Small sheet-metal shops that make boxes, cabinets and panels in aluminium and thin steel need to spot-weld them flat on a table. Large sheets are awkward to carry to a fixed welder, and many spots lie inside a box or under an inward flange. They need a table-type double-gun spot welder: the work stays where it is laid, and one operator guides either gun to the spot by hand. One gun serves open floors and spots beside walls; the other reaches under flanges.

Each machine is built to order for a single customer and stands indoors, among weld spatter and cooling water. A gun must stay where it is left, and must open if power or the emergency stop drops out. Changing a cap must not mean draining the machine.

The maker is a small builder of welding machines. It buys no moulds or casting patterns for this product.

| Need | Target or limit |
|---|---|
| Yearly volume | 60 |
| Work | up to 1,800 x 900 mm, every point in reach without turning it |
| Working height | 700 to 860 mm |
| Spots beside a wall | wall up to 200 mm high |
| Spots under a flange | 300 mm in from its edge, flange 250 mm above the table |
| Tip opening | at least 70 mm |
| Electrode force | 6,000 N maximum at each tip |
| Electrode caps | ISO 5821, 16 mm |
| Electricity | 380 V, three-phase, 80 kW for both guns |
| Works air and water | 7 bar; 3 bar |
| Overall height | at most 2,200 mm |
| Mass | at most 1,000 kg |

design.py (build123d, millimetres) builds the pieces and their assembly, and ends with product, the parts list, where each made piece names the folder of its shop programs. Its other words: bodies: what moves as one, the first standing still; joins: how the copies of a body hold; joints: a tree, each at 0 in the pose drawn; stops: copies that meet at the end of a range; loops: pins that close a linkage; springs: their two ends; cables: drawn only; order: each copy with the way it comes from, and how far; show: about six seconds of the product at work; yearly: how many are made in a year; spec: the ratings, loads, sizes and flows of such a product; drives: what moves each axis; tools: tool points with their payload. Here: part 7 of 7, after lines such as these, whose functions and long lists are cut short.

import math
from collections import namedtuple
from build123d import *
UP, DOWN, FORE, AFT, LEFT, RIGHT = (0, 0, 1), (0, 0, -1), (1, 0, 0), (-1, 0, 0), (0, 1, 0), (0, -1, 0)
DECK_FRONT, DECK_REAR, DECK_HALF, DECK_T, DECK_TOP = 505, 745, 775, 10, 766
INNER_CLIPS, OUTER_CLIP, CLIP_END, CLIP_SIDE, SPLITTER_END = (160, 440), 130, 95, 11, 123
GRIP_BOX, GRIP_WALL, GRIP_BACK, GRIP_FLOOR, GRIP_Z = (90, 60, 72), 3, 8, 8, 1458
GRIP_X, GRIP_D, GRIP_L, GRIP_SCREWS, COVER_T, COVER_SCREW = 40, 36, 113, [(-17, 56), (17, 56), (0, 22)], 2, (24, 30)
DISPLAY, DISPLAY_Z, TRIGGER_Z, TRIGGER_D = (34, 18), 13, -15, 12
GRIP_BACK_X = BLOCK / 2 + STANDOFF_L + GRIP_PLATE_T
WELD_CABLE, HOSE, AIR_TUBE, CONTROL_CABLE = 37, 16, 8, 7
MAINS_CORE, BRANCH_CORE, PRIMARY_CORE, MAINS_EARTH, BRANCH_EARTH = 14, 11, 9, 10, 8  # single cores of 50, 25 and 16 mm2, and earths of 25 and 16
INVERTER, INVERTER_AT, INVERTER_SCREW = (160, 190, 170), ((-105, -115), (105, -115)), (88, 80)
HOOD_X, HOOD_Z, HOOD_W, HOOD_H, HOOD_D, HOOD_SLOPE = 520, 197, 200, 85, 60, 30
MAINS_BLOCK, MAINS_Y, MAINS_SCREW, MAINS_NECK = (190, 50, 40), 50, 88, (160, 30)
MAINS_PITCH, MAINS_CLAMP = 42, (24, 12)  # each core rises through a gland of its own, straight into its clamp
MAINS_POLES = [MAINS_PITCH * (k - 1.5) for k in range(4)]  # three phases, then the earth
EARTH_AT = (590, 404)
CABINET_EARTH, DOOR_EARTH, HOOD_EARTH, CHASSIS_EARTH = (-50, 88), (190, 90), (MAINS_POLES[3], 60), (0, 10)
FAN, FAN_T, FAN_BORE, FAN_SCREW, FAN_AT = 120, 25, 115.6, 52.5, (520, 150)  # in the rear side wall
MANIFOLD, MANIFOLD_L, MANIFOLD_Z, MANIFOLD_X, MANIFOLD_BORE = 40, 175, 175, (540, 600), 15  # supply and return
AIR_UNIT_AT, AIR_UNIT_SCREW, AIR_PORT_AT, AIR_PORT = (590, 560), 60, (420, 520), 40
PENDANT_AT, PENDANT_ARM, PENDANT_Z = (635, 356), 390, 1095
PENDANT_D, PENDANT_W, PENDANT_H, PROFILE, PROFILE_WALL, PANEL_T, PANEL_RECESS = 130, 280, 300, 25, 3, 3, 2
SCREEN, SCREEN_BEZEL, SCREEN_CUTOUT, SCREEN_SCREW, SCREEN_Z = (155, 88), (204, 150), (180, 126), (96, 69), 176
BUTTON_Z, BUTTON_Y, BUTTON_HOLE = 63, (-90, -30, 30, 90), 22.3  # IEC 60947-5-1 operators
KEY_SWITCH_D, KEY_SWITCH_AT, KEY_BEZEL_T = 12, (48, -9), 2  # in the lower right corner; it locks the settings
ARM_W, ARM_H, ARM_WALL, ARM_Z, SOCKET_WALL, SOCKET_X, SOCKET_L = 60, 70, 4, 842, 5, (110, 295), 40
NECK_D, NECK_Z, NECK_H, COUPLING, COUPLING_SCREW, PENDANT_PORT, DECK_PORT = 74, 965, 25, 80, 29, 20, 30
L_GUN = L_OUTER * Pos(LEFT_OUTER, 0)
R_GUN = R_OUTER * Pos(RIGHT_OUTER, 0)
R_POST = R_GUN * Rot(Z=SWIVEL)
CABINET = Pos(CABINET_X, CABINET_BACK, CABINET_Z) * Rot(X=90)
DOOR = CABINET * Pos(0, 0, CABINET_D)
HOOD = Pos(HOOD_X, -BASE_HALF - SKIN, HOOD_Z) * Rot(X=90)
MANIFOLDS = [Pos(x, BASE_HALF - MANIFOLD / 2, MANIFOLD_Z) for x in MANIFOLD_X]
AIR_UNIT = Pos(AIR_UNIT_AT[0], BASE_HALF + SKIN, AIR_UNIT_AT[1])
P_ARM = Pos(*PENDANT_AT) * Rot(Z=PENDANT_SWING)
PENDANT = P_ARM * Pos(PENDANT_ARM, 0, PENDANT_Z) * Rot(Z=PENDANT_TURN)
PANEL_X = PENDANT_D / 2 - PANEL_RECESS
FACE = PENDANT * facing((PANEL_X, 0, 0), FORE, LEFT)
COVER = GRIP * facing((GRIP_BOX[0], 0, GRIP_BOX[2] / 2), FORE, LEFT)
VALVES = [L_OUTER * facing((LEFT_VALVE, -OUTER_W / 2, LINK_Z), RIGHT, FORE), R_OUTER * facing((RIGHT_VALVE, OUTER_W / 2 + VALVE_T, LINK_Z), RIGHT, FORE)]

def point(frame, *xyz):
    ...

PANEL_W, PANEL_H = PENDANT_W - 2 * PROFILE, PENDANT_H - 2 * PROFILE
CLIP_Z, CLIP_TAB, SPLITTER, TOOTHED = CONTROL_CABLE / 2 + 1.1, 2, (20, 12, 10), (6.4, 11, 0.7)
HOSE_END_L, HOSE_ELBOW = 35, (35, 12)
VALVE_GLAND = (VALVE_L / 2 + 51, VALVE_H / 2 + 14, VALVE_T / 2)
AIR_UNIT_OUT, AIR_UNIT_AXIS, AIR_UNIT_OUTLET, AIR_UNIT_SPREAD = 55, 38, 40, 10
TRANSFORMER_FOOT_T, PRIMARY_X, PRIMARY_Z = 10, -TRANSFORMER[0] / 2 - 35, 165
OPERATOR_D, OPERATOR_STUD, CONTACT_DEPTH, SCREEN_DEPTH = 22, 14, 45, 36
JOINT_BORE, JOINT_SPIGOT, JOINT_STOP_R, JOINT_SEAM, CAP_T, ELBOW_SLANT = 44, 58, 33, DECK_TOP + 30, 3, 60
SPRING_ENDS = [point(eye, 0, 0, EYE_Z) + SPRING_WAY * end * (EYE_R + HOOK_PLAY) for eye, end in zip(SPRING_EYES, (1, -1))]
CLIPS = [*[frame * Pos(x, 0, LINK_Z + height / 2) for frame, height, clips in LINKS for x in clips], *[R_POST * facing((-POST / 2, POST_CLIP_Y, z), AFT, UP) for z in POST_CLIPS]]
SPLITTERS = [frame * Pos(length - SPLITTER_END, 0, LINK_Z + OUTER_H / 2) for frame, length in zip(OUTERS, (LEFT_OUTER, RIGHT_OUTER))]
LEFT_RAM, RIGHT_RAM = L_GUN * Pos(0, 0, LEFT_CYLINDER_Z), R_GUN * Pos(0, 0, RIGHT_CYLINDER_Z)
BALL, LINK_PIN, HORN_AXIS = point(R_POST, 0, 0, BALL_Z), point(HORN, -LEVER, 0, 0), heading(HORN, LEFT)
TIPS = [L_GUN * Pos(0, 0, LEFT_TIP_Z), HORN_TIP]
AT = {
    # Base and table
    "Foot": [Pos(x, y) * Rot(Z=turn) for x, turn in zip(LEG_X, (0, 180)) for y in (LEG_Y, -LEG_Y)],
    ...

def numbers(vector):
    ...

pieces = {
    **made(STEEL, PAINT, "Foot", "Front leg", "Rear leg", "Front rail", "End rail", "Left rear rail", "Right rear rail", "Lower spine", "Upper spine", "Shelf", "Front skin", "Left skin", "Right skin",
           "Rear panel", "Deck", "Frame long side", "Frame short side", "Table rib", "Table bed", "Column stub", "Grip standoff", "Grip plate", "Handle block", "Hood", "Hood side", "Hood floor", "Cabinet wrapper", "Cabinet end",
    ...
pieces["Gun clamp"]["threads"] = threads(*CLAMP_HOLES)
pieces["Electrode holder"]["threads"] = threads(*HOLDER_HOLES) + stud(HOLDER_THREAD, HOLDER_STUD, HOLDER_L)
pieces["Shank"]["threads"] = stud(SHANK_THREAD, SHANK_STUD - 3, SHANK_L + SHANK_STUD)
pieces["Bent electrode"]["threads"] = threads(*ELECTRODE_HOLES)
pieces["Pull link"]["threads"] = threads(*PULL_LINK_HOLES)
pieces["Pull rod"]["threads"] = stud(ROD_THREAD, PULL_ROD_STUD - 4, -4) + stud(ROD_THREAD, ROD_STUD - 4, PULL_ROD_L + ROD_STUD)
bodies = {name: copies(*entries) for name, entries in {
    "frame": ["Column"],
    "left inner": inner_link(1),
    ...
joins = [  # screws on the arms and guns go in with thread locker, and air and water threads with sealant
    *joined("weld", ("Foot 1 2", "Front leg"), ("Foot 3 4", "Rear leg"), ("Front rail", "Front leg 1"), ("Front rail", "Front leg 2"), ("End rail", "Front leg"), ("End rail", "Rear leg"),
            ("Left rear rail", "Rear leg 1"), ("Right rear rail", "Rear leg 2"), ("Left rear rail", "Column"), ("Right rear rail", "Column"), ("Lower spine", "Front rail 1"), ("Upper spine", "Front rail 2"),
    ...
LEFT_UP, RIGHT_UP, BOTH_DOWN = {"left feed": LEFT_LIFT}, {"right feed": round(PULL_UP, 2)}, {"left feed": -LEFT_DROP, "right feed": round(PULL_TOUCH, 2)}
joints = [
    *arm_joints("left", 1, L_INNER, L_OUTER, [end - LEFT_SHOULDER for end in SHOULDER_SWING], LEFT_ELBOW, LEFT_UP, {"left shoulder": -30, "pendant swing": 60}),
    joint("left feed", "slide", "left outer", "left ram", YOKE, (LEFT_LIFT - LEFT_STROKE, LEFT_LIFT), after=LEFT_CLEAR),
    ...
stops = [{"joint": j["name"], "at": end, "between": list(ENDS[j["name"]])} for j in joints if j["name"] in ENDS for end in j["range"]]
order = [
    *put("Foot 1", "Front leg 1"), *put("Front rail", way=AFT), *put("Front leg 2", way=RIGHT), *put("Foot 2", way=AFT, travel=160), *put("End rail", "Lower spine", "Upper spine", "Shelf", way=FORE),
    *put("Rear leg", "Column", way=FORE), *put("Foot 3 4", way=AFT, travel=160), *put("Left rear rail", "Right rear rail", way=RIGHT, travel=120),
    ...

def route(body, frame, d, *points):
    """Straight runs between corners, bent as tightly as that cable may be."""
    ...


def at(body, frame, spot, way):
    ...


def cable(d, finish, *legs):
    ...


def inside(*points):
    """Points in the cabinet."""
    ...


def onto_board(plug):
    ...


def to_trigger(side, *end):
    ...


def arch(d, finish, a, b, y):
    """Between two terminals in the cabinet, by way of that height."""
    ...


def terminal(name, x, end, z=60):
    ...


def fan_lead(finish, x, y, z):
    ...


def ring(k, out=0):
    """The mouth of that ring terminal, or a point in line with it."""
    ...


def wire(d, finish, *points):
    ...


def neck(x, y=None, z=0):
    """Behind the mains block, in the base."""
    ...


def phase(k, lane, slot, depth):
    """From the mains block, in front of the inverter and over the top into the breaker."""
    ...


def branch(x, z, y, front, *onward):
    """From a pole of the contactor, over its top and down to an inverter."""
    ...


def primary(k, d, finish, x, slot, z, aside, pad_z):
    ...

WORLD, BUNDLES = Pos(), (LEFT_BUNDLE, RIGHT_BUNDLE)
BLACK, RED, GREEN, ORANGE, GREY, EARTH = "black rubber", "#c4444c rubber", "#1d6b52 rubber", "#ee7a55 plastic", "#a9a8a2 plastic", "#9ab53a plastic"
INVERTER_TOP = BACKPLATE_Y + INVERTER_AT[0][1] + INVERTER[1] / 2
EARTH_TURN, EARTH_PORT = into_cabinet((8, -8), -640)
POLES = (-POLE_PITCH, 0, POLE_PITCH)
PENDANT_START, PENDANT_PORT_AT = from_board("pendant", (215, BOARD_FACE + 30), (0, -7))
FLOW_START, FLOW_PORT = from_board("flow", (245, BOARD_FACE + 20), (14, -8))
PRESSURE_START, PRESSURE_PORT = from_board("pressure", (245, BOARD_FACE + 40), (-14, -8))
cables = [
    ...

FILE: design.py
    to_trigger(0, route("left outer", L_GUN, CONTROL_CABLE, (-CLIP_END + 10, 0, 1600), (-66, 0, 1601), (-62, 60, 1603), (90, 60, 1603), (GRIP_BACK_X + GRIP_X, 0, 1590), (GRIP_BACK_X + GRIP_X, 0, GRIP_Z + 21),
                                       (GRIP_BACK_X + GRIP_BOX[0] + COVER_T - 20, 0, GRIP_Z + 21))),
    to_trigger(1, at("right outer", R_GUN, (-55, 52, 1600), (2, 2, -0.3)), at("right outer", R_GUN, (35, 95, 1560), (2, -1, -2)), at("right post", R_POST, (-72, -25, 1490), (1, 0.3, -3)),
            *[at("right post", clip, (end, 0, CLIP_Z), AFT) for clip in CLIPS[8:] for end in (8, -8)], at("right post", R_POST, (-65, -35, 1205), (-2, -1, -3)), at("horn", AT["Handle switch"][0], (-10, 75, 65), (1, 0, -3)), at("horn", AT["Handle switch"][0], (0, 11, 22), RIGHT)),
    *[cable(5, GREY, at(body, SPLITTERS[k], (7, sign * SPLITTER[1] / 2, 7), (1, sign * 2, 0)), at(body, valve, (VALVE_GLAND[0] + 28, VALVE_GLAND[1] + 14, VALVE_GLAND[2]), RIGHT), at(body, valve, VALVE_GLAND, AFT))
      for body, k, sign, valve in (("left outer", 0, -1, VALVES[0]), ("right outer", 1, 1, VALVES[1]))],
    *[cable(3, BLACK, at(body, SPLITTERS[k], (5, 0, SPLITTER[2]), (2, sign, 1)), *between, at(body, reed, (-4, 0, 0), (1, 0, 1)))
      for body, k, sign, between, reed in (("left outer", 0, -1, [at("left outer", LEFT_RAM, (-60, -60, 30), (1, -1, 2)), at("left outer", AT["Left reed switch"][0], (-20, 0, -20), (1, 0, 2))], AT["Left reed switch"][0]),
                                           ("right outer", 1, 1, [at("right outer", AT["Right reed switch"][0], (-22, 0, -11), (3, 0, 1))], AT["Right reed switch"][0]))],
    cable(3, BLACK, route("left outer", COVER, 3, (0, DISPLAY_Z, -16), (0, DISPLAY_Z, -34), (4, TRIGGER_Z, -34), (4, TRIGGER_Z, -18))),
    # Pendant
    cable(10, GREY, route("frame", WORLD, 10, *PENDANT_START, (PENDANT_PORT_AT[0], PENDANT_AT[1], PENDANT_PORT_AT[2]), (PENDANT_PORT_AT[0], PENDANT_AT[1], 640), (*PENDANT_AT, 640), (*PENDANT_AT, DECK_TOP)),
          route("pendant arm", P_ARM, 10, (0, 0, JOINT_SEAM), (0, 0, ARM_Z), (PENDANT_ARM, 0, ARM_Z), (PENDANT_ARM, 0, NECK_Z)), at("pendant", PENDANT, (0, -1.5, PROFILE), UP),
          at("pendant", FACE, (0, SCREEN_Z - SCREEN_CUTOUT[1] / 2 + 1, -24), LEFT)),
    *[cable(4, BLACK, route("pendant", FACE, 4, (0.9 * x, SCREEN_Z - SCREEN_CUTOUT[1] / 2 + 1, -28), (0.9 * x, BUTTON_Z + 19, -28))) for x in BUTTON_Y],
    cable(3, BLACK, route("pendant", PENDANT, 3, (KEY_SWITCH_AT[0], PANEL_W / 2 + 2, 14), (KEY_SWITCH_AT[0], 65, 9), (0, 40, 9), (0, 5.3, 9), (0, 5.3, 45), (-10, COUPLING_SCREW, 90), (-10, COUPLING_SCREW, SCREEN_Z),
                          (PANEL_X - SCREEN_DEPTH, COUPLING_SCREW, SCREEN_Z))),
    # Mains, earth and primaries
    *[wire(d, finish, *[tuple(point(HOOD, x, y, HOOD_D / 2)) for y in (MAINS_Y - MAINS_CLAMP[1], d / 2 - HOOD_Z)], tuple(point(HOOD, x, d / 2 - HOOD_Z, -HOOD_D)))
      for x, d, finish in zip(MAINS_POLES, (*[MAINS_CORE] * 3, MAINS_EARTH), (*[BLACK] * 3, EARTH))],  # the works' cores, cut short
    phase(0, -620, (8, 8), 205),
    phase(1, -604, (-8, 8), 205),
    phase(2, -588, (-8, -8), 221),
    *[arch(MAINS_CORE, BLACK, terminal("Breaker", x, -1, 50), terminal("Contactor", x, -1, 140), 390) for x in POLES],
    *[branch(x, 105, 612, 177, (0, INVERTER_TOP, 177)) for x in POLES],
    *[branch(x, 90, 625, 192, (0, 560, 192), (120, 440, 192), (120, 400, 175), (120, INVERTER_TOP, 175)) for x in POLES],
    *[primary(k, PRIMARY_CORE, finish, sign * 70, (sign * 5.5, 10 * n), 140 + 14 * n, -10 * n, PRIMARY_Z) for k, sign in enumerate((-1, 1)) for n, finish in ((-1, BLACK), (0, BLACK), (1, EARTH))],
    *[primary(k, 5, GREY, sign * 60, (sign * 16, 0), 60, 28, PRIMARY_Z + 30) for k, sign in enumerate((-1, 1))],
    wire(BRANCH_EARTH, EARTH, neck(MAINS_POLES[3] + 11, z=8), neck(MAINS_POLES[3] + 11, -648, 8), (EARTH_AT[0], -648, 310), ring(1, 32), ring(1)),
    wire(MAINS_EARTH, EARTH, neck(MAINS_POLES[3]), neck(MAINS_POLES[3], EARTH_TURN[1]), (*neck(MAINS_POLES[3], EARTH_TURN[1])[:2], 164), (10, EARTH_TURN[1], 164), EARTH_TURN,
         *inside((*EARTH_PORT, 100), (-126, 59, 100)), ring(2, 58), ring(2)),
    wire(BRANCH_EARTH, EARTH, ring(3), ring(3, 40), *inside((CABINET_EARTH[0], 155, 175), (0, 155, 175), (0, 340, 175)), ring(7, 28), ring(7)),
    *[wire(BRANCH_EARTH, EARTH, ring(k), ring(k, 28), *inside((sign * 54.5, INVERTER_TOP, 23))) for k, sign in ((8, -1), (9, 1))],
    wire(4, EARTH, ring(10), ring(10, 13), *inside((-100, 423, 25), terminal("Power supply", 11, -1, 25))),
    cable(4, EARTH, route("frame", WORLD, 4, ring(4), ring(4, 15)), at("frame", CABINET, (50, 80, 60), (2, 0, 3)), at("frame", CABINET, (140, 75, 170), (2, 1, 1)), at("frame", CABINET, (215, 150, 205), (0, 2, 1)),
          at("door", DOOR, (DOOR_EARTH[0] + 20, DOOR_EARTH[1] + 130, -10), (-2, 0, 1)), route("door", WORLD, 4, ring(5, 15), ring(5))),
    wire(4, EARTH, ring(6), ring(6, 20), *[tuple(point(HOOD, MAINS_POLES[3] + 10, y, 27)) for y in (13.5, MAINS_Y - MAINS_CLAMP[1])]),
    # 24 V and signals
    arch(5, BLACK, terminal("Breaker", 0, -1, 30), terminal("Power supply", -13, -1, 30), 422),
    arch(4, RED, terminal("Power supply", 0, -1, 50), terminal("PLC", -25, -1, 50), 420),
    fan_lead(RED, 30, 446, FAN_AT[1]),
    fan_lead(BLACK, 24, 440, FAN_AT[1] + 6),
    arch(4, RED, terminal("Power supply", 10, 1, 60), onto_board("supply"), 602),
    arch(5, GREY, terminal("Safety relay", 0, 1, 45), onto_board("relay"), 588),
    arch(4, RED, terminal("Safety relay", 0, 1, 72), terminal("Contactor", 12, 1, 72), 590),
    arch(6, GREY, terminal("PLC", 15, 1, 40), onto_board("PLC"), 576),
    *[arch(5, GREY, terminal("PLC", x, -1, 36), (inverter[0] + 30, INVERTER_TOP, 36), 412) for x, inverter in zip((-10, 10), INVERTER_AT)],
    cable(4, GREY, route("frame", WORLD, 4, *FLOW_START, (FLOW_PORT[0], 600, FLOW_PORT[2]), (FLOW_PORT[0], 600, 620), (MANIFOLD_X[1], MANIFOLDS[1].position.Y, 620), tuple(point(AT["Flow switch"][0], 0, 0, 60)))),
    cable(4, GREY, route("frame", WORLD, 4, *PRESSURE_START, (PRESSURE_PORT[0], 640, PRESSURE_PORT[2]), (PRESSURE_PORT[0], 640, AIR_PORT_AT[1]), (AIR_PORT_AT[0] - 7, 640, AIR_PORT_AT[1]),
                         (AIR_PORT_AT[0] - 7, 765, AIR_PORT_AT[1]), (AIR_PORT_AT[0] + 60, 750, AIR_PORT_AT[1] + 35), tuple(point(AIR_UNIT, -46, AIR_UNIT_AXIS, -5)))),
]

product = {
    "name": "Double-gun table spot welder",
    "yearly": 60,
    "pieces": pieces,
    "bodies": bodies,
    "joins": joins,
    "joints": joints,
    "stops": stops,
    "loops": [{"type": "ball", "between": ["right rod", "pull link"], "at": numbers(BALL), "axis": list(UP)}],
    "springs": [{"copy": "Balance spring-1", "from": ["right post", numbers(SPRING_ENDS[0])], "to": ["horn", numbers(SPRING_ENDS[1])]}],
    "drives": [  # rated at 6 bar, peak at the regulators' 6.3; the horn turns 8800 N into 3800 at its tip. Shoulders, elbows and swivel are moved by hand
        {"joint": "left feed", "by": ["Left cylinder-1", "Left piston rod-1"], "rated": 5700, "peak": 6000, "speed": 150},
        {"joint": "right feed", "by": ["Right cylinder-1", "Right piston rod-1"], "rated": 8800, "peak": 9250, "speed": 60},
    ],
    "tools": [{"on": f"Electrode cap-{k + 1}", "at": numbers(tip.position), "payload_kg": 3} for k, tip in enumerate(TIPS)],
    "cables": cables,
    "order": order,
    "show": [
        {"move": {**LEFT_UP, **RIGHT_UP}, "seconds": 0.4},
        {"move": {"left shoulder": 15, "left elbow": -75, "right shoulder": -25}, "seconds": 0.8},
        {"move": {"left shoulder": 80, "right shoulder": -65, "right elbow": -12}, "seconds": 0.9},
        {"move": {"left shoulder": 70, "left elbow": -10, "right shoulder": -96, "right elbow": -19, "swivel": -8}, "seconds": 0.8},
        {"move": BOTH_DOWN, "seconds": 0.6},
        {"move": {**LEFT_UP, **RIGHT_UP}, "seconds": 0.6},
        {"move": {"left shoulder": 85, "left elbow": -25, "right shoulder": -80, "right elbow": -10, "swivel": 40}, "seconds": 0.8},
        {"move": BOTH_DOWN, "seconds": 0.6},
        {"move": {**LEFT_UP, **RIGHT_UP}, "seconds": 0.6},
    ],
    "spec": {
        "grams": 896000,
        "volts": 380,
        "watts": 80000,
        # Each tip's water returns through the ring between inner tube and shank, 0.75 wide and as large as a bore of 4.5
        "flows": [{"of": "water", "bar": 3, "bore": 1, **{end: numbers(point(AT["Gun elbow"][k], HOSE_ELBOW[0] - 3, 0, HOSE_ELBOW[1])) for end, k in zip(("in", "out"), pair)}} for pair in ((0, 1), (2, 3))],
        "loads": [{"on": f"Electrode cap-{k + 1}", "newtons": 6000, "way": list(UP), "at": numbers(tip.position)} for k, tip in enumerate(TIPS)],
    },
}
